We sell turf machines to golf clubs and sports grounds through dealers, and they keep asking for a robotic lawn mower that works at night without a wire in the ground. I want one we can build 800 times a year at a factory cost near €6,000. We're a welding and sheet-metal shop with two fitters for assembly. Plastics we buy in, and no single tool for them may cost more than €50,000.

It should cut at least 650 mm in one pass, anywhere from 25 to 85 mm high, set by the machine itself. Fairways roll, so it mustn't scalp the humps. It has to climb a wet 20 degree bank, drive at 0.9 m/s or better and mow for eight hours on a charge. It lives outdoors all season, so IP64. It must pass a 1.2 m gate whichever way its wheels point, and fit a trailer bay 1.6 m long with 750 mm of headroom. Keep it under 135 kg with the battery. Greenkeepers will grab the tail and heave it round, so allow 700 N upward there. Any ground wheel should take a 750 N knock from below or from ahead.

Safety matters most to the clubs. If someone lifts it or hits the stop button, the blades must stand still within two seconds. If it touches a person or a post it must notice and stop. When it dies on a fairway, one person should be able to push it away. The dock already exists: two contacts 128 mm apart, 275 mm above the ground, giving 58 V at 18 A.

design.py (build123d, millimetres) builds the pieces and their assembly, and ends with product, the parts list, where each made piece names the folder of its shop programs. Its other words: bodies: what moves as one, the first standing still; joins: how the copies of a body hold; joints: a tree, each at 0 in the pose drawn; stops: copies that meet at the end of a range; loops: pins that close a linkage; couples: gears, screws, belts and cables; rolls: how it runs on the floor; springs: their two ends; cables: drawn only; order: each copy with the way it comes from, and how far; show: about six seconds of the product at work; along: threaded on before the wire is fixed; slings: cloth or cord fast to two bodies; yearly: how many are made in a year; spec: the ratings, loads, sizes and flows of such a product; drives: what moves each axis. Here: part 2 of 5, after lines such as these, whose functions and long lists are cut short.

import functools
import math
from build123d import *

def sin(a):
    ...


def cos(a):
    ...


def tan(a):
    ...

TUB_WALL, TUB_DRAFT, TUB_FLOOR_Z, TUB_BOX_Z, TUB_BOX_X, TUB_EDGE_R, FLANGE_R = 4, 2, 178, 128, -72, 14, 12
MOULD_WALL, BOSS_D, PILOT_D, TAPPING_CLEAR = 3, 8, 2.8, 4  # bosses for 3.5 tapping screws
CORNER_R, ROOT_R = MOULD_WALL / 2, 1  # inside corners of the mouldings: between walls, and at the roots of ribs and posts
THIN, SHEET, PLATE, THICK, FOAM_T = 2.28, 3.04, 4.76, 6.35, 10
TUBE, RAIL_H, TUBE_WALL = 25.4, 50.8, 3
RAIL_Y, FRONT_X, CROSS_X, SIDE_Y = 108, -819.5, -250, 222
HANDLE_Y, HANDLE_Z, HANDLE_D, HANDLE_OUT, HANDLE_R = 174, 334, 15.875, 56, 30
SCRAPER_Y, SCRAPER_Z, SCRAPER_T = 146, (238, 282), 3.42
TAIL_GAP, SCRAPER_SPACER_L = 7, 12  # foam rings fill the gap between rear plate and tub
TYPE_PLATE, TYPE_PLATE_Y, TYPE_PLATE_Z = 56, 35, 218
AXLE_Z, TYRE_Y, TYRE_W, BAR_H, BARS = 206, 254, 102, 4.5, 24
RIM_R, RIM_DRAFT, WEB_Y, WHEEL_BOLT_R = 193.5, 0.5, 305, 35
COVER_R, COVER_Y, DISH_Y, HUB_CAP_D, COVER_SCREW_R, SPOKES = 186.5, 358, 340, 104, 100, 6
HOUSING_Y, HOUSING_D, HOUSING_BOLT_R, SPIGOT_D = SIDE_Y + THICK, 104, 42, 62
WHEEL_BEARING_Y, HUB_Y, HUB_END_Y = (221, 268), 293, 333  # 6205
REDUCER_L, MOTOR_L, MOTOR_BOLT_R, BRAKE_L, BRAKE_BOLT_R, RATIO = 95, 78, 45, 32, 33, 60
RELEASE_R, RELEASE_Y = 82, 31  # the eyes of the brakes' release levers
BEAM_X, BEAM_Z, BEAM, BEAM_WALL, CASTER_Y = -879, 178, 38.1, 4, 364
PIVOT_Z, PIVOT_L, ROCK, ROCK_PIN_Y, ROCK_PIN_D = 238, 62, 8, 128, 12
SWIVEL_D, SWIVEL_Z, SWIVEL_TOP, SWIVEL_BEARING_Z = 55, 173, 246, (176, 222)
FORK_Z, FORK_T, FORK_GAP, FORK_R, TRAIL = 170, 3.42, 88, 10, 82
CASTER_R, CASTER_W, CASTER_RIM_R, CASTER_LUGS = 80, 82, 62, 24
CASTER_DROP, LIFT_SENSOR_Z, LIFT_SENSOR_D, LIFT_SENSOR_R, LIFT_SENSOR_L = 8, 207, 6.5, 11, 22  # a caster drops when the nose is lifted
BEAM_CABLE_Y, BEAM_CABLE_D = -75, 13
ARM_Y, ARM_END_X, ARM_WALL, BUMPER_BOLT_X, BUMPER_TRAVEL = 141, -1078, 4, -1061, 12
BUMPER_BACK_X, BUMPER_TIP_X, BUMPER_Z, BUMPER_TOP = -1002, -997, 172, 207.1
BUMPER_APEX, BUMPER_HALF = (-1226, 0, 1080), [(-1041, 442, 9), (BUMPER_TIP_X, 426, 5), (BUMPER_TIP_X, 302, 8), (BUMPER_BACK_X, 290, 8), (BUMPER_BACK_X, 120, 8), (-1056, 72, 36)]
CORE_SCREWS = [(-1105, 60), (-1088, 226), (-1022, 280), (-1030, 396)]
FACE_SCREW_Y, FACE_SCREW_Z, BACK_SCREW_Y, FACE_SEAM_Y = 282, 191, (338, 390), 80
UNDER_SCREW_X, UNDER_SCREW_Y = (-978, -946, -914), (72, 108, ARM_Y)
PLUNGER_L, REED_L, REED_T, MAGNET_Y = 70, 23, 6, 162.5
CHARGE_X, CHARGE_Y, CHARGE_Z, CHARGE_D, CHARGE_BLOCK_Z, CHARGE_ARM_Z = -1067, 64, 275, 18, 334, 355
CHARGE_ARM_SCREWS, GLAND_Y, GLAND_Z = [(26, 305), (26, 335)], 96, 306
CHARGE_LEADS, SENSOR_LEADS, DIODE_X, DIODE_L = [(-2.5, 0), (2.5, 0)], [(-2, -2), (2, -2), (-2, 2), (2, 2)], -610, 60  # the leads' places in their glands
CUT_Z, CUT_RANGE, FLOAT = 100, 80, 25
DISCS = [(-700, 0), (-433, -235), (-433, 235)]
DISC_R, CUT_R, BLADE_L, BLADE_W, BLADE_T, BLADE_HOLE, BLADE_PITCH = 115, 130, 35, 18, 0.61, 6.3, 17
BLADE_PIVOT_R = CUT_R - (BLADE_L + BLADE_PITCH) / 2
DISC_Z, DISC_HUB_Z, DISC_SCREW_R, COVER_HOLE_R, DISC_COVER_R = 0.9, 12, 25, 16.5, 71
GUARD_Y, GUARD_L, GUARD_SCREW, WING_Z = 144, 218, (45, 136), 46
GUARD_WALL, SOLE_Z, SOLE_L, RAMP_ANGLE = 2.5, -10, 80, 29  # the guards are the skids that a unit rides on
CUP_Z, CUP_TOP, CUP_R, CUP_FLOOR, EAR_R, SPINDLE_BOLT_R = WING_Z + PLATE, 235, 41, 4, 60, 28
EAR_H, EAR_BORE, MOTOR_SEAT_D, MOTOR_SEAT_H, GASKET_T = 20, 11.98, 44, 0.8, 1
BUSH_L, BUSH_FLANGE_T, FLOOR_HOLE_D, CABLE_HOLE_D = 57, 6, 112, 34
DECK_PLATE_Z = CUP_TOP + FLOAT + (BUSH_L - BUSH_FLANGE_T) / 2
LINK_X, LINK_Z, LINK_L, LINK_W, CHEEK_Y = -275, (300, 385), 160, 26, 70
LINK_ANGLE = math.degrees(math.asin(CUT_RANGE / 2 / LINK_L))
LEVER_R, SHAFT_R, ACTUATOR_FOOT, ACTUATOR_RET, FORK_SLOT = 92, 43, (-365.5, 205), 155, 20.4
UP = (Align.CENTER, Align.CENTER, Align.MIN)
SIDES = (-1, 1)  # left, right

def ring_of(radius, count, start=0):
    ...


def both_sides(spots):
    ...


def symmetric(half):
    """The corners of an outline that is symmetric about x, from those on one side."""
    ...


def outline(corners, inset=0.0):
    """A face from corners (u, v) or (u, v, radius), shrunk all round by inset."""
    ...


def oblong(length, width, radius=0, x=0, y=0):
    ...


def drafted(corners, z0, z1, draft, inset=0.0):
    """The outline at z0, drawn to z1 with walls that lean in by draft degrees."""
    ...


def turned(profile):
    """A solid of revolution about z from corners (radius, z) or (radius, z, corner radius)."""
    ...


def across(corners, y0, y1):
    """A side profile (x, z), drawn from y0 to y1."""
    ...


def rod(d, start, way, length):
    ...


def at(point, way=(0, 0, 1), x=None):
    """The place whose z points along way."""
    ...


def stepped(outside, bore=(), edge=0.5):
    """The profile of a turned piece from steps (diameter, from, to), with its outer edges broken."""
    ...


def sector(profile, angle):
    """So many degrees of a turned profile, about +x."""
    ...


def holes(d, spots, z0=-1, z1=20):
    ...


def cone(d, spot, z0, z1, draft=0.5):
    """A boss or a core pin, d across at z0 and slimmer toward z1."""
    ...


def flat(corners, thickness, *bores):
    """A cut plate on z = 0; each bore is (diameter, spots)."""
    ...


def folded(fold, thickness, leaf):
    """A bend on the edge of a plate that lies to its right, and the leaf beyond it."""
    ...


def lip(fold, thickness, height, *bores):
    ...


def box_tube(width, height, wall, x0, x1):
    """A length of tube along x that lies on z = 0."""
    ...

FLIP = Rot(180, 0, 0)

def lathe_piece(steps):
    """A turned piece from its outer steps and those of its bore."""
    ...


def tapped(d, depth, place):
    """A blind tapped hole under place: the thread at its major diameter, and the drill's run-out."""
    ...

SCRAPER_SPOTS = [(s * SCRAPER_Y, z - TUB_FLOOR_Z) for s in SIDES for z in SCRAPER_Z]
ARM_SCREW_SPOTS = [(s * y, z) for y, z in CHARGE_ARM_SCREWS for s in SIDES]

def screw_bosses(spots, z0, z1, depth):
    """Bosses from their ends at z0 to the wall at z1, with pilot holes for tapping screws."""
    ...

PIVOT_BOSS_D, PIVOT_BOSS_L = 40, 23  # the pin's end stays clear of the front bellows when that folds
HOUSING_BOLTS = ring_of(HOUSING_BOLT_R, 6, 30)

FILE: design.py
# ---------------------------------------------------------------- tail
HANDLE_FOOT, HANDLE_THREAD = -TUB_WALL - TAIL_GAP, 17  # on the rear plate
SCRAPER_OUT = HANDLE_FOOT + SCRAPER_SPACER_L


def make_handle():
    """Drawn on the tub's rear wall: x across, z away from it."""
    with BuildPart() as handle:
        with BuildLine(Plane.XZ):
            path = FilletPolyline((-HANDLE_Y, HANDLE_FOOT), (-HANDLE_Y, HANDLE_OUT), (HANDLE_Y, HANDLE_OUT), (HANDLE_Y, HANDLE_FOOT), radius=HANDLE_R)
        with BuildSketch(Plane((-HANDLE_Y, 0, HANDLE_FOOT))):
            Circle(HANDLE_D / 2)
        sweep(path=path)
        add([tapped(8, HANDLE_THREAD, Pos(s * HANDLE_Y, 0, HANDLE_FOOT) * FLIP) for s in SIDES], mode=Mode.SUBTRACT)
    return handle.part


def make_scraper():
    """Clears the tyre of mud; the left one is the right one turned over."""
    corners = [(130, 222, 5), (192, 222, 5), (198, 280, 10), (358, 280, 8), (358, 320, 8), (130, 320, 5)]
    return flat([(y, z - TUB_FLOOR_Z, r) for y, z, r in corners], SCRAPER_T, (6.6, SCRAPER_SPOTS[2:]), (5, [(y, 298 - TUB_FLOOR_Z) for y in (287, 326)]))


def make_tail_seal():
    return make_ring(15.5, 36, FOAM_T)  # round each leg of the handle and each scraper spacer


def make_type_plate():
    return flat(oblong(TYPE_PLATE, TYPE_PLATE, 2), 1)


def make_key_switch():
    with BuildPart() as switch:
        add(turned([(0, -22), (7.9, -22), (7.9, -11), (8, -11), (8, 0), (10.5, 0), (10.5, 3, 1), (6.05, 3), (6.05, -8), (0, -8)]))
        with Locations((-3, 0, -24.5), (3, 0, -24.5)):
            Box(0.5, 2.8, 5)
    return switch.part


def make_switch_key():
    """The lock's barrel with the key in it."""
    with BuildPart() as key:
        add(holes(12, [(0, 0)], -7.95, 3))
        add(across([(-3, 2), (3, 2), (3, 7), (10, 12, 4), (10, 27, 8), (-10, 27, 8), (-10, 12, 4), (-3, 7)], -1.2, 1.2))
        add(rod(4, (0, -2, 22), (0, 1, 0), 4), mode=Mode.SUBTRACT)
    return key.part


RELEASE_OUTLET = (38, 0, 10)


def make_release_control():
    """Its drum lies inside the tub, at +z, and its stem passes out through the wall."""
    with BuildPart() as control:
        add(turned([(5.05, -13), (8, -13), (8, 0), (18, 0), (18, 20, 2), (0, 20), (0, 6), (5.05, 6)]))
        add(rod(8, RELEASE_OUTLET, (-1, 0, 0), 24))  # for the Bowden cable
    return control.part


def make_release_knob():
    with BuildPart() as knob:
        add(holes(10, [(0, 0)], -13.5, 5.95) + holes(15, [(0, 0)], -17, -13.05))
        add(across([(-7, -16), (7, -16), (7, -36, 4), (-7, -36, 4)], -2.5, 2.5))
    return knob.part


GROUND_SENSOR_L = 45


def make_ground_sensor():
    """Looks down at the turf, and so tells when the tail is lifted."""
    with BuildPart() as sensor:
        add(turned([(0, -GROUND_SENSOR_L), (7.9, -GROUND_SENSOR_L), (7.9, -12), (8, -12), (8, 0), (10.5, 0), (10.5, 3, 1), (6, 3), (6, 2.5), (0, 2.5)]))
    return sensor.part


def make_vent():
    """Lets air in and out, and drains the tub's lowest floor through a sintered filter."""
    with BuildPart() as vent:
        add(turned([(2, -9), (6, -9), (6, 0), (8, 0), (8, 6, 1.5), (0, 6), (0, 3), (2, 3)]))
        add(rod(2.5, (-7, 0, -6.3), (1, 0, 0), 14), mode=Mode.SUBTRACT)
    return vent.part


def make_vent_nut():
    with BuildPart() as nut:
        add(flat(ring_of(8.5 / cos(30), 6, 30), 4, (12, [(0, 0)])))
        Box(20, 3, 2, align=UP, mode=Mode.SUBTRACT)
    return nut.part


# ---------------------------------------------------------------- rear drives and wheels, about the axle, z outward from the middle
def axle_place(side):
    return at((0, 0, AXLE_Z), (0, side, 0), (-1, 0, 0))


BEARING_W, END_PLAY = 15, 0.2
INNER_SEAT_END = WHEEL_BEARING_Y[0] + BEARING_W
HOUSING = (
    [(SPIGOT_D, SIDE_Y - 3.5, HOUSING_Y), (HOUSING_D, HOUSING_Y, 243), (66, 243, HUB_Y - 1)],
    [(52.01, SIDE_Y - 3.5, INNER_SEAT_END + END_PLAY), (46, INNER_SEAT_END + END_PLAY, WHEEL_BEARING_Y[1]), (52.01, WHEEL_BEARING_Y[1], HUB_Y - 1)],
)  # the standing outer rings slide in, so that no fitting force passes through the balls


def make_bearing_housing():
    with BuildPart() as housing:
        add(lathe_piece(HOUSING))
        add(holes(6.6, HOUSING_BOLTS, 220, 250), mode=Mode.SUBTRACT)
    return housing.part


SHAFT_END, CLIP_Y, COLLAR_Y = 167, WHEEL_BEARING_Y[0] - 1.3, WHEEL_BEARING_Y[1] + BEARING_W
WHEEL_SHAFT = [(24, SHAFT_END, CLIP_Y - 2.2), (25, CLIP_Y - 2.2, CLIP_Y), (23.9, CLIP_Y, WHEEL_BEARING_Y[0]), (25.01, WHEEL_BEARING_Y[0], INNER_SEAT_END), (24.6, INNER_SEAT_END, WHEEL_BEARING_Y[1]),
               (25.01, WHEEL_BEARING_Y[1], COLLAR_Y), (30, COLLAR_Y, HUB_Y), (25, HUB_Y, HUB_END_Y - 0.5)], []  # relieved between its bearing seats
END_THREAD = 18
KEYS = [(8, 7, 45, 8, 191.5), (8, 7, 36, 8.5, 313)]  # DIN 6885: width, height, length, keyway floor from the axis, middle


def key_place(floor, middle):
    return at((floor, 0, middle), (1, 0, 0), (0, 0, 1))


def make_key(width, height, length):
    with BuildPart() as key:
        with BuildSketch():
            SlotOverall(length, width)
        extrude(amount=height)
    return key.part


def make_wheel_shaft():
    with BuildPart() as shaft:
        add(lathe_piece(WHEEL_SHAFT))
        add([key_place(floor, middle) * make_key(b, h, l) for b, h, l, floor, middle in KEYS], mode=Mode.SUBTRACT)
        add(tapped(8, END_THREAD, at((0, 0, HUB_END_Y - 0.5))), mode=Mode.SUBTRACT)
    return shaft.part


WHEEL_HUB = [(88, HUB_Y, WEB_Y), (44, WEB_Y, HUB_END_Y)], [(25.03, HUB_Y, HUB_END_Y)]
WHEEL_BOLTS, HUB_KEYWAY = ring_of(WHEEL_BOLT_R, 6), (8.04, 15.8)


def keyway(width, reach, z0, z1):
    return Solid.make_box(reach, width, z1 - z0, Plane((0, -width / 2, z0)))


def make_wheel_hub():
    with BuildPart() as hub:
        add(lathe_piece(WHEEL_HUB))
        add([keyway(*HUB_KEYWAY, HUB_Y, HUB_END_Y), *holes(6, WHEEL_BOLTS, HUB_Y - 1, WEB_Y)], mode=Mode.SUBTRACT)
    return hub.part


def make_end_washer():
    return make_ring(8.5, 36, PLATE)


WEB_T, RIM_POST_H, LIMITER_D = 4, 18, 10  # steel limiters in the web take the wheel screws' clamp and the drive
COVER_SCREWS = ring_of(COVER_SCREW_R, SPOKES)
TYRE_END = TYRE_Y + TYRE_W


def rim_radius(y):
    return RIM_R - (y - TYRE_Y) * tan(RIM_DRAFT)


def make_rim():
    inner, web_top = RIM_R - 4.5, WEB_Y + WEB_T
    with BuildPart() as rim:
        add(turned([(22.1, WEB_Y), (inner, WEB_Y, WEB_T / 2), (inner + 0.6, TYRE_Y), (RIM_R, TYRE_Y), (rim_radius(TYRE_END), TYRE_END), (inner + 0.6, TYRE_END), (inner, web_top, WEB_T / 2), (22.2, web_top)]))
        add(turned([(49, WEB_Y + 1), (49.5, WEB_Y - 34), (51.7, WEB_Y - 34), (52.2, WEB_Y + 1)]))
        fillet(rim.edges(Select.NEW), WEB_T / 2)
        rib = drafted(oblong(inner - 49, 3, 0, inner / 2 + 26.5), WEB_Y + 1, WEB_Y - 34, 0.6)
        add([Rot(0, 0, 15 + 30 * k) * rib for k in range(12)])
        fillet([e for e in rim.edges(Select.NEW) if e.center().Z > WEB_Y - 33], ROOT_R)
        add([cone(15, spot, WEB_Y + 1, WEB_Y + RIM_POST_H, 1) for spot in COVER_SCREWS])
        fillet(rim.edges(Select.NEW), CORNER_R)
        add([cone(9, spot, WEB_Y, WEB_Y + RIM_POST_H - 3, 1) for spot in COVER_SCREWS], mode=Mode.SUBTRACT)
        add(holes(TAPPING_CLEAR, COVER_SCREWS, WEB_Y, TYRE_END) + holes(LIMITER_D - 0.05, WHEEL_BOLTS, WEB_Y, web_top), mode=Mode.SUBTRACT)
    return rim.part


def make_tyre():
    base, row = AXLE_Z - BAR_H, TYRE_W / 3
    with BuildPart() as tyre:
        add(turned([(RIM_R, TYRE_Y), (base, TYRE_Y), (base, TYRE_END), (rim_radius(TYRE_END), TYRE_END)]))
        bar = [(base - 2, -9), (AXLE_Z, -3.5, 1.5), (AXLE_Z, 3.5, 1.5), (base - 2, 9)]
        add([Rot(0, 0, (k + (r - 1) / 3) * 360 / BARS) * drafted(bar, TYRE_Y + r * row, TYRE_Y + (r + 1) * row, 0) for r in range(3) for k in range(BARS)])
    return tyre.part


COVER_HOLE, COVER_FOOT = 92, COVER_Y - 9
CATCHES, CATCH_ANGLE, CATCH_DEEP = (60, 180, 300), 14, 12.3  # three snap legs hold the hub cap


def cover_form(wall):
    """All that lies behind the wheel cover's face: a dish with six raised spokes."""
    back = WEB_Y + RIM_POST_H - 5
    face = [(COVER_R - wall, COVER_FOOT), (COVER_R - 0.3 - wall, COVER_Y - wall, 4 - wall), (176 + wall * 0.25, COVER_Y - wall, 5 - wall), (140 + wall * 0.25, DISH_Y - wall, 20 + wall), (0, DISH_Y - wall)]
    with BuildPart() as form:
        add(turned([(0, back), (COVER_R - wall, back), *face]))
        spoke = drafted(symmetric([(66, 18, 16), (150, 33, 60), (181, 35, 15)]), DISH_Y - 4, COVER_Y - 1.2 - wall, 20, wall / cos(20))
        spoke = spoke.fillet(4.5 - wall, spoke.edges().group_by(Axis.Z)[-1])
        add([Rot(0, 0, 30 + 360 * k / SPOKES) * spoke for k in range(SPOKES)])
        fillet(form.edges(Select.NEW), CORNER_R + wall)
    return form.part


def make_wheel_cover():
    bosses, pilots = screw_bosses(COVER_SCREWS, WEB_Y + RIM_POST_H, DISH_Y - 1, 14)
    r, under, low = HUB_CAP_D / 2 + 0.3, DISH_Y - MOULD_WALL, DISH_Y - CATCH_DEEP
    notch, catch = oblong(10, 2 * MOULD_WALL + 2, 0, r - 5, DISH_Y), [(r, under), (r + 0.1, low), (r + 1.9, low), (r + 2.1, under)]
    with BuildPart() as cover:
        add(cover_form(0))
        add(cover_form(MOULD_WALL), mode=Mode.SUBTRACT)
        add(turned([(COVER_R - 8, 300), (COVER_R + 1, 300), (COVER_R + 1, COVER_FOOT), (COVER_R - 8, COVER_FOOT)]), mode=Mode.SUBTRACT)
        add(holes(COVER_HOLE, [(0, 0)], under - 1, COVER_Y) + [Rot(0, 0, a) * sector(notch, CATCH_ANGLE) for a in CATCHES], mode=Mode.SUBTRACT)
        add(bosses)
        fillet(cover.edges(Select.NEW), ROOT_R)
        add([Rot(0, 0, a) * sector(catch, CATCH_ANGLE) for a in CATCHES])
        add(pilots, mode=Mode.SUBTRACT)
    return cover.part


def hub_cap_form(wall):
    return turned([(0, DISH_Y), (HUB_CAP_D / 2 - wall + 0.15 * bool(wall), DISH_Y), (HUB_CAP_D / 2 - 0.35 - wall + 0.1 * bool(wall), COVER_Y + 3 - wall, 6 - wall), (0, COVER_Y + 5 - wall)])


def leg_rooms():
    """Each snap leg tapers toward its barb."""
    return [Rot(0, 0, a) * drafted(oblong(14, 11, 0, HUB_CAP_D / 2), DISH_Y, DISH_Y - CATCH_DEEP - 7, 3.5) for a in CATCHES]


def make_hub_cap():
    r, barb = HUB_CAP_D / 2, DISH_Y - CATCH_DEEP + 0.2
    leg = [(r - 1.8, DISH_Y), (r, DISH_Y), (r + 0.15, barb), (r + 1.1, barb - 0.95), (r + 1.1, barb - 1.6), (r - 0.3, barb - 6), (r - 1.4, barb - 6)]
    with BuildPart() as cap:
        add(hub_cap_form(0))
        add(hub_cap_form(MOULD_WALL), mode=Mode.SUBTRACT)
        add([turned(leg) & room for room in leg_rooms()])
    return cap.part


def make_housing_seal():
    """A wedge, thick at +y, so that the tub's leaning wall squeezes it by 27% all round."""
    r, middle = HOUSING_D / 2, 9.1
    with BuildPart() as seal:
        add(turned([(r, 0), (r + 11, 0), (r + 10.7, 2 * middle), (r + 0.3, 2 * middle)]))
        split(bisect_by=Plane((0, 0, middle), z_dir=(0, -sin(1.3 * TUB_DRAFT), cos(1.3 * TUB_DRAFT))), keep=Keep.BOTTOM)
    return seal.part


MOTOR_Y = SIDE_Y - REDUCER_L
BRAKE_Y = MOTOR_Y - MOTOR_L
MOTOR_BOLTS, BRAKE_BOLTS = ring_of(MOTOR_BOLT_R, 4, 45), ring_of(BRAKE_BOLT_R, 3, 90)


def make_reducer():
    with BuildPart() as case:
        add(turned(stepped([(90, MOTOR_Y + 23, SIDE_Y - 14), (100, SIDE_Y - 14, SIDE_Y)], edge=1)))
        add(drafted(oblong(80, 80, 8), MOTOR_Y, MOTOR_Y + 23, 0))
        add(holes(40, [(0, 0)], MOTOR_Y, SIDE_Y) + holes(SPIGOT_D + 0.04, [(0, 0)], SIDE_Y - 5, SIDE_Y) + holes(50.04, [(0, 0)], MOTOR_Y, MOTOR_Y + 4), mode=Mode.SUBTRACT)
        add(holes(70, [(0, 0)], MOTOR_Y + 27, SIDE_Y - 24), mode=Mode.SUBTRACT)  # inside the ring gear
        add(holes(6, HOUSING_BOLTS, SIDE_Y - 14, SIDE_Y) + holes(5, MOTOR_BOLTS, MOTOR_Y, MOTOR_Y + 14), mode=Mode.SUBTRACT)
    return case.part


def make_reducer_output():
    with BuildPart() as output:  # planet carrier with a keyed hollow shaft
        add(holes(39.8, [(0, 0)], MOTOR_Y + 36, SIDE_Y - 5.5) + holes(69, [(0, 0)], MOTOR_Y + 36, SIDE_Y - 24.2))
        add([*holes(24.03, [(0, 0)], SHAFT_END - 2, SIDE_Y), keyway(8.04, 15.3, SHAFT_END - 2, SIDE_Y)], mode=Mode.SUBTRACT)
    return output.part


def make_reducer_input():
    with BuildPart() as sun:  # first stage with its keyed hub
        add(holes(28, [(0, 0)], MOTOR_Y + 6, MOTOR_Y + 35.8) + holes(69, [(0, 0)], MOTOR_Y + 27.2, MOTOR_Y + 35.8))
        add([*holes(14.02, [(0, 0)], MOTOR_Y, MOTOR_Y + 30), keyway(5.02, 9.3, MOTOR_Y, MOTOR_Y + 30)], mode=Mode.SUBTRACT)
    return sun.part


def make_drive_motor():
    with BuildPart() as motor:
        add(drafted(oblong(80, 80, 8), MOTOR_Y - 10, MOTOR_Y, 0))
        add(turned(stepped([(78, BRAKE_Y, MOTOR_Y - 1), (50, MOTOR_Y - 1, MOTOR_Y + 3)], [(10.1, BRAKE_Y, BRAKE_Y + 12), (41, BRAKE_Y + 12, MOTOR_Y - 10), (14.1, MOTOR_Y - 10, MOTOR_Y + 3)])))
        add(holes(14.1, [(0, 0)], MOTOR_Y - 11, MOTOR_Y + 1) + holes(5.5, MOTOR_BOLTS, MOTOR_Y - 10, MOTOR_Y) + holes(4, BRAKE_BOLTS, BRAKE_Y, BRAKE_Y + 11), mode=Mode.SUBTRACT)
        add(rod(14, (38, 0, BRAKE_Y + 33), (1, 0, 0), 14))  # cable outlet
    return motor.part


def make_drive_rotor():
    with BuildPart() as rotor:
        add(lathe_piece(([(10, BRAKE_Y - 16, BRAKE_Y + 12.2), (40, BRAKE_Y + 12.2, MOTOR_Y - 10.2), (14, MOTOR_Y - 10.2, MOTOR_Y + 28)], [])))
        add([keyway(3, 6.2, BRAKE_Y - 13, BRAKE_Y - 2), keyway(5, 9, MOTOR_Y + 7, MOTOR_Y + 26)])  # keys for brake and reducer
    return rotor.part


def make_brake():
    with BuildPart() as brake:  # coil body, armature plate, sleeves and release lever
        add(turned(stepped([(76, BRAKE_Y - BRAKE_L, BRAKE_Y - 9.65), (74, BRAKE_Y - 9.65, BRAKE_Y - 5.5)], [(19, BRAKE_Y - BRAKE_L, BRAKE_Y - 5.5)])))
        add(holes(7, BRAKE_BOLTS, BRAKE_Y - 6, BRAKE_Y))
        add(Pos(0, 0, RELEASE_Y - 3) * flat([(-36, -9), (-36, 9), (-RELEASE_R - 6, 5, 4), (-RELEASE_R - 6, -5, 4)], 6, (2, [(-RELEASE_R, 0)])))  # it rocks a few degrees
        add(holes(4.3, BRAKE_BOLTS, 0, BRAKE_Y), mode=Mode.SUBTRACT)
    return brake.part


def make_brake_disc():
    with BuildPart() as disc:
        add(lathe_piece(([(18, BRAKE_Y - 14, BRAKE_Y - 5.45), (57, BRAKE_Y - 5.45, BRAKE_Y - 0.05)], [(10, BRAKE_Y - 14, BRAKE_Y - 0.05)])))
        add(keyway(3, 6.4, BRAKE_Y - 15, BRAKE_Y), mode=Mode.SUBTRACT)
    return disc.part


# ---------------------------------------------------------------- front axle
BEAM_TOP = BEAM_Z + BEAM
BEAM_END = CASTER_Y - math.sqrt((SWIVEL_D / 2) ** 2 - (BEAM / 2) ** 2)
BEAM_FACE = BEAM_X - BEAM / 2


def make_beam():
    """Along x, with its ends coped to the swivel housings."""
    with BuildPart() as beam:
        add(box_tube(BEAM, BEAM, BEAM_WALL, -BEAM_END + 2, BEAM_END - 2))
        add(holes(SWIVEL_D + 0.2, [(s * CASTER_Y, 0) for s in SIDES], -1, BEAM + 1), mode=Mode.SUBTRACT)
        add(holes(4, [(s * y, 0) for y in UNDER_SCREW_Y for s in SIDES], -1, 5), mode=Mode.SUBTRACT)
        add(rod(BEAM_CABLE_D, (BEAM_CABLE_Y, 0, BEAM / 2), (0, 1, 0), BEAM), mode=Mode.SUBTRACT)  # for the lift sensors' leads
    return beam.part


SWIVEL_BEARING_W = 12
SWIVEL_HOUSING = [(SWIVEL_D, SWIVEL_Z, SWIVEL_TOP)], [(41.98, SWIVEL_Z, SWIVEL_BEARING_Z[0] + SWIVEL_BEARING_W), (37, SWIVEL_BEARING_Z[0] + SWIVEL_BEARING_W, SWIVEL_BEARING_Z[1]), (41.98, SWIVEL_BEARING_Z[1], SWIVEL_TOP)]


def make_swivel_housing():
    """The hole for the lift sensor, at +x, opens into the beam."""
    with BuildPart() as housing:
        add(lathe_piece(SWIVEL_HOUSING))
        add(rod(LIFT_SENSOR_D + 0.1, (0, 0, LIFT_SENSOR_Z), (1, 0, 0), SWIVEL_D), mode=Mode.SUBTRACT)
    return housing.part


def make_lift_sensor():
    """Sees the stem while the caster bears weight, and loses it to the stem's groove when the caster drops."""
    return lathe_piece(([(LIFT_SENSOR_D, 0, LIFT_SENSOR_L)], [], 0.3))


def make_swivel_gusset():
    return flat(symmetric([(-100, 15, 6), (-8, 39, 60), (38, 36, 34)]), PLATE, (SWIVEL_D + 0.4, [(0, 0)]))


def make_swivel_cap():
    r = SWIVEL_HOUSING[1][-1][0] / 2 + 0.04
    ribs = [corner for z in (-8, -4.5) for corner in ((r, z), (r + 0.5, z + 1.6), (r, z + 2.4))]
    with BuildPart() as cap:
        add(turned([(19, -9), (20.5, -9), *ribs, (r, 0), (SWIVEL_D / 2, 0), (SWIVEL_D / 2 - 0.1, 3.5, 1.5), (0, 3.5), (0, 1), (18.8, 1)]))
    return cap.part


PIVOT_SLEEVE = [(BEAM, -PIVOT_L / 2, PIVOT_L / 2)], [(28, -PIVOT_L / 2, PIVOT_L / 2)]


def make_pivot_sleeve():
    return lathe_piece(PIVOT_SLEEVE)


def make_saddle():
    foot = BEAM_Z + 12 - PIVOT_Z
    return flat([(-44, foot, 3), (44, foot, 3), (24, 28, 24), (-24, 28, 24)], THICK, (BEAM + 0.3, [(0, 0)]))


PIVOT_JOURNAL, PIVOT_COLLAR_D = PIVOT_L + 3.4, 34.3  # the sleeve, both bushes' flanges and 0.4 of play
PIVOT_END_X = BEAM_X - PIVOT_JOURNAL / 2
PIVOT_SEAT = FRONT_X - PIVOT_END_X
PIVOT_NECK = PIVOT_SEAT + PIVOT_BOSS_L - 1
PIVOT_PIN = [(24.95, 0, PIVOT_JOURNAL), (PIVOT_COLLAR_D, PIVOT_JOURNAL, PIVOT_SEAT), (24.95, PIVOT_SEAT, PIVOT_NECK), (9.4, PIVOT_NECK, PIVOT_NECK + 4), (12, PIVOT_NECK + 4, PIVOT_NECK + 23)], []
TOMMY_AT = PIVOT_JOURNAL + 8


def make_pivot_pin():
    with BuildPart() as pin:
        add(lathe_piece(PIVOT_PIN))
        add(tapped(8, END_THREAD, FLIP), mode=Mode.SUBTRACT)
        add(rod(6, (0, -PIVOT_COLLAR_D, TOMMY_AT), (0, 1, 0), 2 * PIVOT_COLLAR_D), mode=Mode.SUBTRACT)  # for a tommy bar
    return pin.part


ROCK_PIN, ROCK_TOMMY_AT = ([(12, -23, -6), (9.4, -6, -3), (11.95, -3, 0), (27, 0, 29), (ROCK_PIN_D, 29, 85)], []), 21.5


def make_rock_pin():
    with BuildPart() as pin:
        add(lathe_piece(ROCK_PIN))
        add(rod(6, (0, -15, ROCK_TOMMY_AT), (0, 1, 0), 30), mode=Mode.SUBTRACT)  # for a tommy bar
    return pin.part


def make_pivot_seal():
    return make_ring(33.5, 54, FOAM_T)


def make_rock_pin_seal():
    return make_ring(26.5, 47, FOAM_T)


# ---------------------------------------------------------------- casters, about the swivel axis
FORK_HALF = FORK_GAP / 2 - FORK_R
FORK_FOLDS = [((-42, FORK_HALF), (42, FORK_HALF), -90, FORK_R), ((42, -FORK_HALF), (-42, -FORK_HALF), -90, FORK_R)]
FORK_UNDER = FORK_Z - FORK_T


def make_fork():
    drop = FORK_UNDER - FORK_R - CASTER_R
    cheek = [(-42, 0), (42, 0), (46, 12, 12), (TRAIL + 44, drop - 4, 28), (TRAIL - 6, drop + 40, 28), (-42, 5, 8)]
    with BuildPart() as fork:
        add(flat(oblong(84, 2 * FORK_HALF), FORK_T, (20.2, [(0, 0)])))
        for fold, s in zip(FORK_FOLDS, (1, -1)):
            leaf = flat([(42 + s * x, v, *r) for x, v, *r in cheek], FORK_T, (12.3, [(42 + s * TRAIL, drop)]), (5, [(42 + s * x, 13) for x in (-10, 34)]))
            add(folded(fold, FORK_T, leaf))
    return fork.part


def make_fork_pad():
    return flat(oblong(72, 2 * FORK_HALF - 4, 6), THICK, (20.2, [(0, 0)]))  # welded under the crown


STEM_CLIP_Z, STEM_GROOVE = SWIVEL_BEARING_Z[1] + SWIVEL_BEARING_W + CASTER_DROP, (LIFT_SENSOR_Z + 4, LIFT_SENSOR_Z + 13)
STEM = [(20, FORK_UNDER - THICK, FORK_Z), (26, FORK_Z, SWIVEL_BEARING_Z[0]), (19.97, SWIVEL_BEARING_Z[0], STEM_GROOVE[0]), (15, *STEM_GROOVE), (19.97, STEM_GROOVE[1], STEM_CLIP_Z),
        (19, STEM_CLIP_Z, STEM_CLIP_Z + 1.3), (19.97, STEM_CLIP_Z + 1.3, STEM_CLIP_Z + 4)], []  # greased, it slides in the inner rings


def make_stem():
    return lathe_piece(STEM)


CASTER_FACE, CASTER_SEAT_R, CASTER_BEARING_D, CASTER_BEARING_W = CASTER_W / 2 - 1, CASTER_RIM_R - 3, 32, 10  # 6201
CASTER_BORE = CASTER_BEARING_D - 0.09
CASTER_SHOULDER_D, CASTER_CORNER_R = 27, 1.8


def make_caster_rim():
    """One of two like halves, from the wheel's middle plane to its face."""
    seat = CASTER_FACE - CASTER_BEARING_W
    with BuildPart() as rim:
        add(turned([(CASTER_SEAT_R - 3.4, 0), (CASTER_SEAT_R - 0.35, 0), (CASTER_SEAT_R, CASTER_FACE - 3), (CASTER_RIM_R, CASTER_FACE - 3), (CASTER_RIM_R, CASTER_FACE, 1), (CASTER_BORE / 2, CASTER_FACE), (CASTER_BORE / 2, seat), (CASTER_SHOULDER_D / 2, seat), (CASTER_SHOULDER_D / 2, seat - 3), (19.6, seat - 3), (19.8, CASTER_FACE - 3.5, CASTER_CORNER_R), (CASTER_SEAT_R - 3.8, CASTER_FACE - 3.5, CASTER_CORNER_R)]))
        rib = drafted(oblong(CASTER_SEAT_R - 20, 2.2, 0, CASTER_SEAT_R / 2 + 8), CASTER_FACE - 3, seat - 3, 0.75)
        add([Rot(0, 0, 45 * k) * rib for k in range(8)])
    return rim.part


def make_caster_tyre():
    base, half = CASTER_R - 2, CASTER_W / 2
    side = [(CASTER_SEAT_R - 0.35, 0), (CASTER_SEAT_R, CASTER_FACE - 3), (CASTER_RIM_R, CASTER_FACE - 3), (CASTER_RIM_R, CASTER_FACE), (base - 10, half, 6), (base, half - 8, 14)]
    with BuildPart() as tyre:
        add(turned([*side, *[(r, -z, *rest) for r, z, *rest in reversed(side[1:])]]))
        band = turned([(base - 5, -half + 7), (CASTER_R, -half + 12), (CASTER_R, half - 12), (base - 5, half - 7)])
        arrow = lambda x, z, more: (Plane.YZ.offset(x) * outline([(-6 - more, z - 7), (1 + more, z - 7), (7 + more, z), (1 + more, z + 7), (-6 - more, z + 7), (-more, z)])).outer_wire()
        lugs = [Solid.make_loft([arrow(CASTER_R - 4.5, z, 5.4), arrow(CASTER_R + 0.5, z, -0.6)], ruled=True) & band for z in (-25.5, -8.5, 8.5, 25.5)]
        add([Rot(0, 0, 360 * (k + row % 2 / 2) / CASTER_LUGS) * lug for row, lug in enumerate(lugs) for k in range(CASTER_LUGS)])
    return tyre.part


AXLE_TUBE = [(17, 0, 2 * (CASTER_FACE - CASTER_BEARING_W))], [(12.5, 0, 2 * (CASTER_FACE - CASTER_BEARING_W))]
AXLE_RING = [(17, 0, FORK_GAP / 2 - CASTER_FACE)], [(12.5, 0, FORK_GAP / 2 - CASTER_FACE)]


def make_axle_tube():
    return lathe_piece(AXLE_TUBE)


def make_axle_ring():
    return lathe_piece(AXLE_RING)


# ---------------------------------------------------------------- bumper
BUMPER_PLAN = [BUMPER_APEX, *symmetric(BUMPER_HALF)]
SLEEVE_D, SLOT_W, CORE_Z = 13, 14.4, BEAM_Z - 0.8  # the bumper slides on its arms with 1.4 of play across and 1.5 in height
ARM_Z, REED_X = BEAM_Z + TUBE / 2, BUMPER_BACK_X - MOULD_WALL - 3 - REED_L / 2
REED_SCREW_X = [REED_X + s * 7 for s in SIDES]
MAGNET_PLACES = [at((BUMPER_BACK_X - (ARM_Z - BUMPER_Z) * tan(1), s * MAGNET_Y, ARM_Z), (-1, 0, 0)) for s in SIDES]


def make_bumper_arm():
    """Along the mower's x, on z = 0."""
    with BuildPart() as arm:
        add(box_tube(TUBE, TUBE, ARM_WALL, ARM_END_X, BEAM_FACE))
        with BuildSketch(Plane.XY):
            with Locations((BUMPER_BOLT_X + BUMPER_TRAVEL / 2, 0)):
                SlotOverall(BUMPER_TRAVEL + SLEEVE_D, SLOT_W)
        extrude(amount=TUBE, mode=Mode.SUBTRACT)
        add(holes(4, [(x, 0) for x in UNDER_SCREW_X], -1, 5), mode=Mode.SUBTRACT)
        add([rod(3, (x, -TUBE, TUBE / 2), (0, 1, 0), 2 * TUBE) for x in REED_SCREW_X], mode=Mode.SUBTRACT)
    return arm.part


def make_arm_gusset():
    return flat([(0, 0), (26, 0), (26, 4), (4, 26), (0, 26)], PLATE)


def make_arm_rib():
    return flat([(0, 0), (0, 11), (-4, 11), (-52, 2), (-52, 0)], SHEET)


UNDER_SCREWS = both_sides([(x, ARM_Y) for x in UNDER_SCREW_X] + [(BEAM_X, y) for y in UNDER_SCREW_Y])


def make_under_plate():
    return flat(oblong(128, 324, 6, BEAM_X + BEAM / 2 - 64), SHEET, (5.5, UNDER_SCREWS), (14, [(-965, 0)]))


def bumper_form(wall):
    with BuildPart() as form:
        add(drafted(BUMPER_PLAN, BUMPER_Z, BUMPER_TOP - wall, 1, wall))
        fillet(form.edges().group_by(Axis.Z)[-1], 3.5 - wall)
    return form.part


def face_place(side, y, z):
    """On the bumper's curved face, square to it."""
    curve = outline(BUMPER_PLAN, (z - BUMPER_Z) * tan(1)).outer_wire()
    edge = min(curve.edges(), key=lambda e: e.distance_to((-1100, FACE_SCREW_Y, 0)))
    t = min((k / 400 for k in range(401)), key=lambda t: abs((edge @ t).Y - y))
    spot, way = edge @ t, (edge % t) * math.copysign(1, (edge % t).Y)
    return at((round(spot.X, 1), side * round(spot.Y, 1), z), (-way.Y, side * way.X, 0), (side * way.X, way.Y, 0))


FACE_SCREWS = [face_place(s, FACE_SCREW_Y, FACE_SCREW_Z) for s in SIDES]
BACK_SCREWS = [at((BUMPER_TIP_X - (FACE_SCREW_Z - BUMPER_Z) * tan(1), s * y, FACE_SCREW_Z), (1, 0, 0), (0, -1, 0)) for y in BACK_SCREW_Y for s in SIDES]
BUMPER_BOLTS = both_sides([(BUMPER_BOLT_X, ARM_Y)])


def arm_notches():
    """Wide enough for the bumper to swing when it is hit at one tip."""
    return [drafted(oblong(14, TUBE + 9, 0, BUMPER_BACK_X, s * ARM_Y), BUMPER_Z, BUMPER_TOP - MOULD_WALL, 3.5) for s in SIDES]


def bumper_moulding():
    bosses, pilots = screw_bosses(both_sides(CORE_SCREWS), CORE_Z, BUMPER_TOP - 1, BUMPER_TOP - 2.5 - CORE_Z)
    with BuildPart() as skin:
        add(bumper_form(0))
        add(bumper_form(MOULD_WALL), mode=Mode.SUBTRACT)
        add(bosses)
        add([drafted(oblong(140, 2, 0, -1067, s * y), BUMPER_TOP - 1, CORE_Z + 6, 0.5) & bumper_form(1) for y in (20, 104, 196, 364) for s in SIDES])  # ribs
        add(pilots + holes(SLEEVE_D + 0.2, BUMPER_BOLTS, 190, 210), mode=Mode.SUBTRACT)
        add([cone(1.6, tuple(face_place(s, FACE_SEAM_Y, BUMPER_Z).position)[:2], BUMPER_Z, BUMPER_TOP, -1) for s in SIDES], mode=Mode.SUBTRACT)  # seams
        add(arm_notches(), mode=Mode.SUBTRACT)
    return skin.part


def make_bumper():
    with BuildPart() as bumper:
        add(bumper_moulding())
        add([place * rod(4.5, (0, 0, -4), (0, 0, 1), 6) for place in FACE_SCREWS + BACK_SCREWS], mode=Mode.SUBTRACT)
        add([place * rod(6.1, (0, 0, -1), (0, 0, 1), MOULD_WALL + 2) for place in MAGNET_PLACES], mode=Mode.SUBTRACT)
    return bumper.part


def core_fold(screw):
    """The tab that takes a screw through the skin's wall."""
    start, end = [(screw * Pos(u, 0, -MOULD_WALL - 0.4 - THIN - 2.5)).position for u in (-10, 10)]
    return (start.X, start.Y), (end.X, end.Y), 90, 2.5


CORE_FOLDS, CORE_NUT = [core_fold(screw) for screw in FACE_SCREWS + BACK_SCREWS], (10, FACE_SCREW_Z - CORE_Z - 2.5)


def make_bumper_core():
    with BuildPart() as core:
        extrude(outline(BUMPER_PLAN, MOULD_WALL + 0.6), THIN)
        extrude(outline(oblong(28, 332, 3, BUMPER_BACK_X)), THIN, mode=Mode.SUBTRACT)  # room for the under plate
        for s in SIDES:
            extrude(outline(oblong(70, 40, 8, -1052, s * 190)), THIN, mode=Mode.SUBTRACT)  # reach to the reed sensors
        for fold in CORE_FOLDS:
            edge = Plane((*fold[0], 0), x_dir=Vector(*fold[1]) - Vector(*fold[0]), z_dir=(0, 0, 1))
            add(edge * flat([(-3, -3, 1.4), (0, -3, 1.4), (0, 0), (20, 0), (20, -3, 1.4), (23, -3, 1.4), (23, 12), (-3, 12)], THIN), mode=Mode.SUBTRACT)
            add(lip(fold, THIN, 19, (5.4, [CORE_NUT])))
        add(holes(TAPPING_CLEAR + 0.5, both_sides(CORE_SCREWS)) + holes(8.5, BUMPER_BOLTS), mode=Mode.SUBTRACT)
    return core.part


SLEEVE_L = BUMPER_TOP + 0.2 - CORE_Z  # through the skin, so that the bolt clamps steel on steel
BUMPER_SLEEVE = [(SLEEVE_D, 0, SLEEVE_L)], [(8.5, 0, SLEEVE_L)]
PLUNGER = [(16.6, 0, PLUNGER_L), (13, PLUNGER_L, PLUNGER_L + 12)], []
PLUNGER_X = BUMPER_BOLT_X + SLEEVE_D / 2
BUMPER_SPRING = dict(wire=1.3, outer=16, active_coils=15, free_length=125, fitted_length=round(BEAM_FACE - PLUNGER_X - PLUNGER_L, 2))


def make_bumper_sleeve():
    return lathe_piece(BUMPER_SLEEVE)


def make_plunger():
    return lathe_piece(PLUNGER)


def make_spring(sizes):
    with BuildPart() as spring:
        Cylinder(sizes["outer"] / 2, sizes["fitted_length"], align=UP)
        Cylinder(sizes["outer"] / 2 - sizes["wire"], sizes["fitted_length"], align=UP, mode=Mode.SUBTRACT)
    return spring.part


def make_bumper_spring():
    return make_spring(BUMPER_SPRING)


def make_reed_sensor():
    """Held shut by the magnet in the bumper's back wall; set in its slots to open after a quarter of the bumper's travel."""
    with BuildPart() as sensor:
        with BuildSketch():
            RectangleRounded(REED_L, 14, 1.5)
            with Locations(*[(x - REED_X, 0) for x in REED_SCREW_X]):
                SlotCenterToCenter(3, 3.2, mode=Mode.SUBTRACT)
        extrude(amount=REED_T)
    return sensor.part


def make_magnet():
    return lathe_piece(([(6, 0, MOULD_WALL)], [], 0.2))


# ---------------------------------------------------------------- charging contacts
ARM_FOOT_X, ARM_HALF, ARM_BEND_R = FRONT_X - 20, 40, 9
ARM_WEB_END = ARM_FOOT_X - THICK - ARM_BEND_R
ARM_FOLD = (ARM_WEB_END, ARM_HALF), (ARM_WEB_END, -ARM_HALF), -90, ARM_BEND_R
BLOCK_SCREWS = both_sides([(CHARGE_X, 22)])


def make_charging_arm():
    with BuildPart() as arm:
        add(flat([(CHARGE_X - 14, -ARM_HALF, 8), (ARM_WEB_END, -ARM_HALF), (ARM_WEB_END, ARM_HALF), (CHARGE_X - 14, ARM_HALF, 8)], THICK, (TAPPING_CLEAR, BLOCK_SCREWS)))
        add(lip(ARM_FOLD, THICK, 59, (6.6, [(ARM_HALF - y, CHARGE_ARM_Z - ARM_BEND_R - z) for y, z in ARM_SCREW_SPOTS])))
    return arm.part

def make_arm_seal():
    return flat(oblong(2 * ARM_HALF + 5, 63, 10, 0, sum(z for y, z in CHARGE_ARM_SCREWS) / 2), FOAM_T, (12, ARM_SCREW_SPOTS))  # between the arm's foot and the tub


BLOCK_H = CHARGE_ARM_Z - CHARGE_BLOCK_Z


def block_form(wall):
    return drafted(oblong(28, 2 * CHARGE_Y + 28, 13.9), wall, BLOCK_H, -1, wall)


def make_charging_block():
    bosses, pilots = screw_bosses([(0, y) for x, y in BLOCK_SCREWS], BLOCK_H, 1, 16)
    with BuildPart() as block:
        add(block_form(0))
        add(block_form(3.5), mode=Mode.SUBTRACT)
        add(bosses + [drafted(oblong(25, 2, 0, 0, y), 1, BLOCK_H, 0.5) for y in (-42, 0, 42)])
        add(pilots + holes(8.3, [(0, s * CHARGE_Y) for s in SIDES]), mode=Mode.SUBTRACT)
        add(holes(3, both_sides([(0, 10), (0, 33), (0, 48)])), mode=Mode.SUBTRACT)  # drains
    return block.part


CHARGING_PIN = [(CHARGE_D, CHARGE_Z - CHARGE_BLOCK_Z, 0), (6.2, 0, 2.5), (8, 2.5, 20)], []


def make_charging_pin():
    return lathe_piece(CHARGING_PIN)


def make_ring_terminal():
    with BuildPart() as terminal:
        add(flat(oblong(14, 14, 6.9), 1, (8.4, [(0, 0)])))
        with Locations((0, -8.5, 0)):
            Box(6, 4, 1, align=UP)
        with Locations((0, -10, 0)):
            Box(6, 1, 14, align=UP)
    return terminal.part


def make_gland():
    with BuildPart() as gland:
        add(turned([(5, -10), (8, -10), (8, 0), (8, 7), (9.5, 7), (9.5, 23, 4), (5, 23)]))
        add(flat(ring_of(10 / cos(30), 6), 5, (10, [(0, 0)])))
    return gland.part


def make_gland_insert(d, leads):
    """Seals round each lead; the gland's cap squeezes it."""
    with BuildPart() as insert:
        Cylinder(5.4, 9, align=UP)
        add(holes(d, leads), mode=Mode.SUBTRACT)
    return insert.part


def make_charge_diode():
    return flat(oblong(DIODE_L, 18, 3), 14)  # keeps the battery's voltage off the bare pins


# ---------------------------------------------------------------- lift
LINK_Y = [CHEEK_Y + THICK + gap for gap in (1.1, 2.3)]  # the left links locate the deck; the right ones float 1.3 each way on longer screws
DECK_PIVOT_X, LINK_RISE = LINK_X - LINK_L * cos(LINK_ANGLE), CUT_RANGE / 2
LINK_TURN = Rot(0, 0, 180 - LINK_ANGLE)
LEVER_PIN = (LINK_X - LEVER_R * cos(LINK_ANGLE), LINK_Z[1] + LEVER_R * sin(LINK_ANGLE))
ACTUATOR_L = math.dist(LEVER_PIN, ACTUATOR_FOOT)
LIFT_STROKE = ACTUATOR_L - math.dist((LEVER_PIN[0], 2 * LINK_Z[1] - LEVER_PIN[1]), ACTUATOR_FOOT)
ACTUATOR_PLACE = Location((ACTUATOR_FOOT[0], 0, ACTUATOR_FOOT[1]), (0, math.degrees(math.asin((LEVER_PIN[0] - ACTUATOR_FOOT[0]) / ACTUATOR_L)), 0))
UNIT_TURNS = (0, 90, 90)  # the front unit's float rods stand side by side, the others' one behind the other
FLOAT_RODS = [(x + s * EAR_R * sin(a), y + s * EAR_R * cos(a), a) for (x, y), a in zip(DISCS, UNIT_TURNS) for s in SIDES]
BUSH_SCREWS = [(-16, 0), (16, 0)]


def make_link():
    return flat(oblong(LINK_L + LINK_W, LINK_W, LINK_W / 2 - 0.1, LINK_L / 2), THICK, (12, [(0, 0), (LINK_L, 0)]))


def make_lift_shaft():
    with BuildPart() as shaft:
        with Locations((0, 0, -LINK_Y[1])):
            Cylinder(TUBE / 2, sum(LINK_Y), align=UP)
            Cylinder(TUBE / 2 - TUBE_WALL, sum(LINK_Y), align=UP, mode=Mode.SUBTRACT)
    return shaft.part


def make_lift_lever():
    reach = LEVER_R - SHAFT_R
    return flat(symmetric([(-19, 20.5, 17), (reach + 10, 9.5, 8)]), PLATE, (TUBE + 0.3, [(0, 0)]), (6.3, [(reach, 0)]))


NOTCH_X = DECK_PIVOT_X - 34


def make_deck_plate():
    y = CHEEK_Y + THICK
    half = [(-726, 80, 14), (-676, 80, 30), (-600, 82, 60), (-514, 170, 60), (-514, 262, 20), (-352, 262, 20), (-352, 208, 20), (DECK_PIVOT_X + 12, 120, 40), (DECK_PIVOT_X + 12, y, 2), (NOTCH_X, y)]
    screws = [(x + u * cos(a), y + u * sin(a)) for x, y, a in FLOAT_RODS for u, v in BUSH_SCREWS]
    with BuildPart() as plate:
        add(flat(symmetric(half), THICK, (21.5, FLOAT_RODS), (4, screws), (CABLE_HOLE_D, DISCS), (84, [(-560, 0)]), (44, [(-640, 0), (-465, -150), (-465, 150)])))
    return plate.part


def make_deck_cheek():
    top = CUT_Z + DECK_PLATE_Z
    low, high = (z + LINK_RISE for z in LINK_Z)
    corners = [(NOTCH_X, top), (-660, top), (-660, top + 8, 4), (DECK_PIVOT_X + 15, high + 17, 14), (DECK_PIVOT_X + 15, low - 15, 13), (NOTCH_X + 12, low - 15, 10), (NOTCH_X, top - 20, 20)]
    return flat([(x - DECK_PIVOT_X, z - low, *r) for x, z, *r in corners], THICK, (8, [(0, 0), (0, high - low)]))


def make_actuator():
    """Rear pin at the origin, the rod along z, the motor at -x."""
    with BuildPart() as housing:
        with BuildSketch(Plane.XY.offset(14)):
            with Locations((-19, 0)):
                SlotCenterToCenter(38, 44)
        extrude(amount=30)
        fillet(housing.edges().filter_by(Plane.XY), 2.5)
        Box(20, 20, 15, align=UP)
        add([rod(20, (0, -10, 0), (0, 1, 0), 20), rod(33, (0, 0, 44), (0, 0, 1), 94), rod(36, (0, 0, 124), (0, 0, 1), 14), rod(34, (-38, 0, 44), (0, 0, 1), 58), rod(10, (-38, 16, 30), (0, 1, 0), 14)])
        add([rod(6.2, (0, -10, 0), (0, 1, 0), 20), rod(20.2, (0, 0, 42), (0, 0, 1), 100)], mode=Mode.SUBTRACT)
    return housing.part


def make_actuator_rod():
    """About its front pin."""
    with BuildPart() as ram:
        add(turned([(0, 44 - ACTUATOR_RET), (10, 44 - ACTUATOR_RET), (10, 8), (8, 10), (0, 10)]))
        add(rod(6.2, (0, -10, 0), (0, 1, 0), 20), mode=Mode.SUBTRACT)
    return ram.part


# ---------------------------------------------------------------- cutting unit, about its spindle, z from the blades
SPRING_Z, ROD_TOP = DECK_PLATE_Z + BUSH_FLANGE_T, CUP_TOP + FLOAT + BUSH_L
FLOAT_SPRING = dict(wire=1.5, outer=25, active_coils=9, free_length=52, fitted_length=ROD_TOP - SPRING_Z)  # a pair bears half of the unit's weight


def make_float_bush():
    """A long ball bush with its flange in the middle; unlike a plain guide it doesn't cock when a guard meets a bump."""
    with BuildPart() as bush:
        add(lathe_piece(([(21, ROD_TOP - BUSH_L, ROD_TOP)], [])))
        add(drafted(oblong(42, 27, 13), DECK_PLATE_Z, SPRING_Z, 0))
        add(holes(12.03, [(0, 0)], CUP_TOP, ROD_TOP) + holes(4.5, BUSH_SCREWS, CUP_TOP, SPRING_Z) + holes(8, BUSH_SCREWS, SPRING_Z - 4.1, SPRING_Z), mode=Mode.SUBTRACT)
    return bush.part


ROD_FOOT, ROD_THREAD = CUP_TOP - EAR_H, 14


def make_float_rod():
    """Its full section is pressed into the cup's reamed ear."""
    with BuildPart() as shaft:
        add(lathe_piece(([(12, ROD_FOOT, ROD_TOP)], [])))
        add(holes(6, [(0, 0)], ROD_TOP - ROD_THREAD, ROD_TOP) + holes(6, [(0, 0)], ROD_FOOT, ROD_FOOT + ROD_THREAD), mode=Mode.SUBTRACT)
    return shaft.part


def make_float_spring():
    return make_spring(FLOAT_SPRING)


SPINDLE_BOLTS = ring_of(SPINDLE_BOLT_R, 4, 45)
EARS, SPINDLE_Z = [(0, s * EAR_R) for s in SIDES], CUP_Z + CUP_FLOOR
GASKET_Z = SPINDLE_Z - MOTOR_SEAT_H


def cup_radius(z):
    return CUP_R + (z - CUP_Z) * tan(1)


def cup_form(wall):
    floor = GASKET_Z if wall else CUP_Z
    return turned([(0, floor), (cup_radius(floor) - wall, floor, 4.5 - wall), (cup_radius(CUP_TOP) - wall, CUP_TOP), (0, CUP_TOP)])


def cup_casting():
    with BuildPart() as cup:
        add(cup_form(0))
        add(drafted(symmetric([(-49, 26, 40), (-10, EAR_R + 12, 11), (10, EAR_R + 12, 11), (49, 26, 40)]), CUP_TOP, CUP_TOP - 4, 3))
        add([cone(21, spot, CUP_TOP - 1, ROD_FOOT, 2) for spot in EARS])
        add([drafted(oblong(3.4, 16, 0, x, s * (EAR_R - 12)), CUP_TOP - 1, ROD_FOOT + 2, 2) for s in SIDES for x in (-6.5, 6.5)])
        add(cup_form(3), mode=Mode.SUBTRACT)
        add(cone(MOTOR_SEAT_D, (0, 0), GASKET_Z, SPINDLE_Z, 10))  # the motor comes tight on this, with its gasket squeezed by a fifth
        add([cone(30.6, (0, 0), SPINDLE_Z, CUP_Z, 3), *[cone(6, spot, SPINDLE_Z, CUP_Z, 3) for spot in SPINDLE_BOLTS]], mode=Mode.SUBTRACT)
        add([cone(10.5, spot, CUP_TOP, ROD_FOOT, 2) for spot in EARS], mode=Mode.SUBTRACT)
    return cup.part


def make_motor_cup():
    with BuildPart() as cup:
        add(cup_casting())
        add(holes(EAR_BORE, EARS, ROD_FOOT - 1, CUP_TOP), mode=Mode.SUBTRACT)
    return cup.part


def make_motor_gasket():
    with BuildPart() as gasket:
        add(make_ring(MOTOR_SEAT_D + 0.6, 68, GASKET_T))
        add(holes(5.5, SPINDLE_BOLTS), mode=Mode.SUBTRACT)
    return gasket.part


NECK_Z = ROD_FOOT - 16


def make_bellows_clip():
    return make_ring(2 * cup_radius(NECK_Z) + 4, 2 * cup_radius(NECK_Z) + 5.2, 7)


BELLOWS_FOOT, BELLOWS_R, FOLDS = TUB_FLOOR_Z - CUT_Z, FLOOR_HOLE_D / 2, 5
BELLOWS_LOW = BELLOWS_FOOT + TUB_WALL + 5
BELLOWS_WAVES = [(BELLOWS_R - 2 + 11 * (k % 2), BELLOWS_LOW + (NECK_Z - 3 - BELLOWS_LOW) * k / (2 * FOLDS)) for k in range(2 * FOLDS + 1)]
BELLOWS_INSIDE = [(cup_radius(NECK_Z + 12), NECK_Z + 12), (cup_radius(NECK_Z), NECK_Z), *[(r - 1.7, z) for r, z in reversed(BELLOWS_WAVES)], (BELLOWS_R - 3.7, BELLOWS_FOOT - 2)]


def make_bellows():
    """Snaps into the tub's floor and grips the cup's neck; z from the blades as drawn."""
    r, floor, top = BELLOWS_R, BELLOWS_FOOT, BELLOWS_FOOT + TUB_WALL
    groove = [(r + 4, floor - 2), (r + 4, floor), (r, floor), (r, top), (r + 5, top), (r + 5, top + 2), (r - 2, top + 3)]
    with BuildPart() as bellows:
        add(turned([*groove, *BELLOWS_WAVES, (cup_radius(NECK_Z) + 2, NECK_Z + 2), (cup_radius(NECK_Z) + 2, NECK_Z + 12), *BELLOWS_INSIDE]))
    return bellows.part


SPINDLE_L, SPINDLE_END = 95, 18


def make_blade_motor():
    with BuildPart() as motor:
        top = SPINDLE_Z + SPINDLE_L
        add(lathe_piece(([(30, SPINDLE_Z - 3, SPINDLE_Z), (70, SPINDLE_Z, top)], [(15.1, SPINDLE_Z - 3, SPINDLE_Z + 16), (37, SPINDLE_Z + 16, top - 16), (10.1, top - 16, top)], 1)))
        add(holes(16, [(0, 0)], top - 4, top + 10))  # cable outlet
        add(holes(5, SPINDLE_BOLTS, SPINDLE_Z, SPINDLE_Z + 12), mode=Mode.SUBTRACT)
    return motor.part


HUB_TOP, SPINDLE_KEY = WING_Z + 2, (4, 4, 20, 3.5, 33)


def make_blade_rotor():
    top = SPINDLE_Z + SPINDLE_L
    with BuildPart() as rotor:
        add(lathe_piece(([(12, SPINDLE_END, HUB_TOP), (15, HUB_TOP, SPINDLE_Z + 16.2), (36, SPINDLE_Z + 16.2, top - 16.2), (10, top - 16.2, top - 5)], [])))
        add([key_place(*SPINDLE_KEY[3:]) * make_key(*SPINDLE_KEY[:3]), *holes(5, [(0, 0)], 0, SPINDLE_END + 14)], mode=Mode.SUBTRACT)
    return rotor.part


GUARD_SCREWS = [(a * GUARD_SCREW[0], b * GUARD_SCREW[1]) for a in SIDES for b in SIDES]


def make_guard_plate():
    half = [(3 - GUARD_L / 2, GUARD_Y, 4), (-52, 79, 30)]
    corners = [(x, -y, r) for x, y, r in half] + [(x, y, r) for x, y, r in reversed(half)]
    return flat(corners + [(-x, -y, r) for x, y, r in corners], PLATE, (30, [(0, 0)]), (5.5, SPINDLE_BOLTS), (5.4, GUARD_SCREWS))


def guard_form(wall):
    """A flared skid with its long wall outward at +y and a ramp at each end; with wall, the room in it."""
    plan = [(-GUARD_L / 2, GUARD_Y, 5), (-58, 86, 5), (58, 86, 5), (GUARD_L / 2, GUARD_Y, 5)]
    rise = SOLE_Z + (GUARD_L - SOLE_L / 2) * tan(RAMP_ANGLE)
    side = [(-GUARD_L, rise), (-SOLE_L / 2, SOLE_Z, 40), (SOLE_L / 2, SOLE_Z, 40), (GUARD_L, rise)]
    with BuildPart() as form:
        add(drafted(plan, WING_Z, SOLE_Z - 1, 1, wall))
        add(Solid.extrude(Plane.XZ * outline(side, wall), (0, 2 * GUARD_Y, 0)), mode=Mode.INTERSECT)
        add(cone(2 * (CUT_R + 4 + wall), (0, 0), 16 + wall, SOLE_Z - 1, -2), mode=Mode.SUBTRACT)  # room for disc and blades
        add([cone(8.4 + 2 * wall, spot, WING_Z - MOULD_WALL * (1 - wall / GUARD_WALL), SOLE_Z - 1, -0.5) for spot in GUARD_SCREWS if spot[1] > 0], mode=Mode.SUBTRACT)  # screw wells
    return form.part


def make_guard():
    with BuildPart() as guard:
        add(guard_form(0))
        add(guard_form(GUARD_WALL), mode=Mode.SUBTRACT)
        add(holes(4.5, GUARD_SCREWS, 30, 60) + holes(3, [(s * x, y) for x, y in ((26, 137.6), (57, 133)) for s in SIDES], SOLE_Z, 10), mode=Mode.SUBTRACT)  # for screws, and drains
    return guard.part


DISC_HUB = [(41, 3, DISC_HUB_Z), (62, DISC_HUB_Z, DISC_HUB_Z + 9), (27, DISC_HUB_Z + 9, HUB_TOP)], [(20, 3, SPINDLE_END - 0.5), (12.02, SPINDLE_END - 0.5, HUB_TOP)]
DISC_SCREWS, DISC_COVER_SCREWS = ring_of(DISC_SCREW_R, 4, 45), ring_of(COVER_HOLE_R, 4)
BLADE_SPOTS, DISC_KEYWAY, COVER_THREAD = ring_of(BLADE_PIVOT_R, 6), (4.04, 7.8), 10
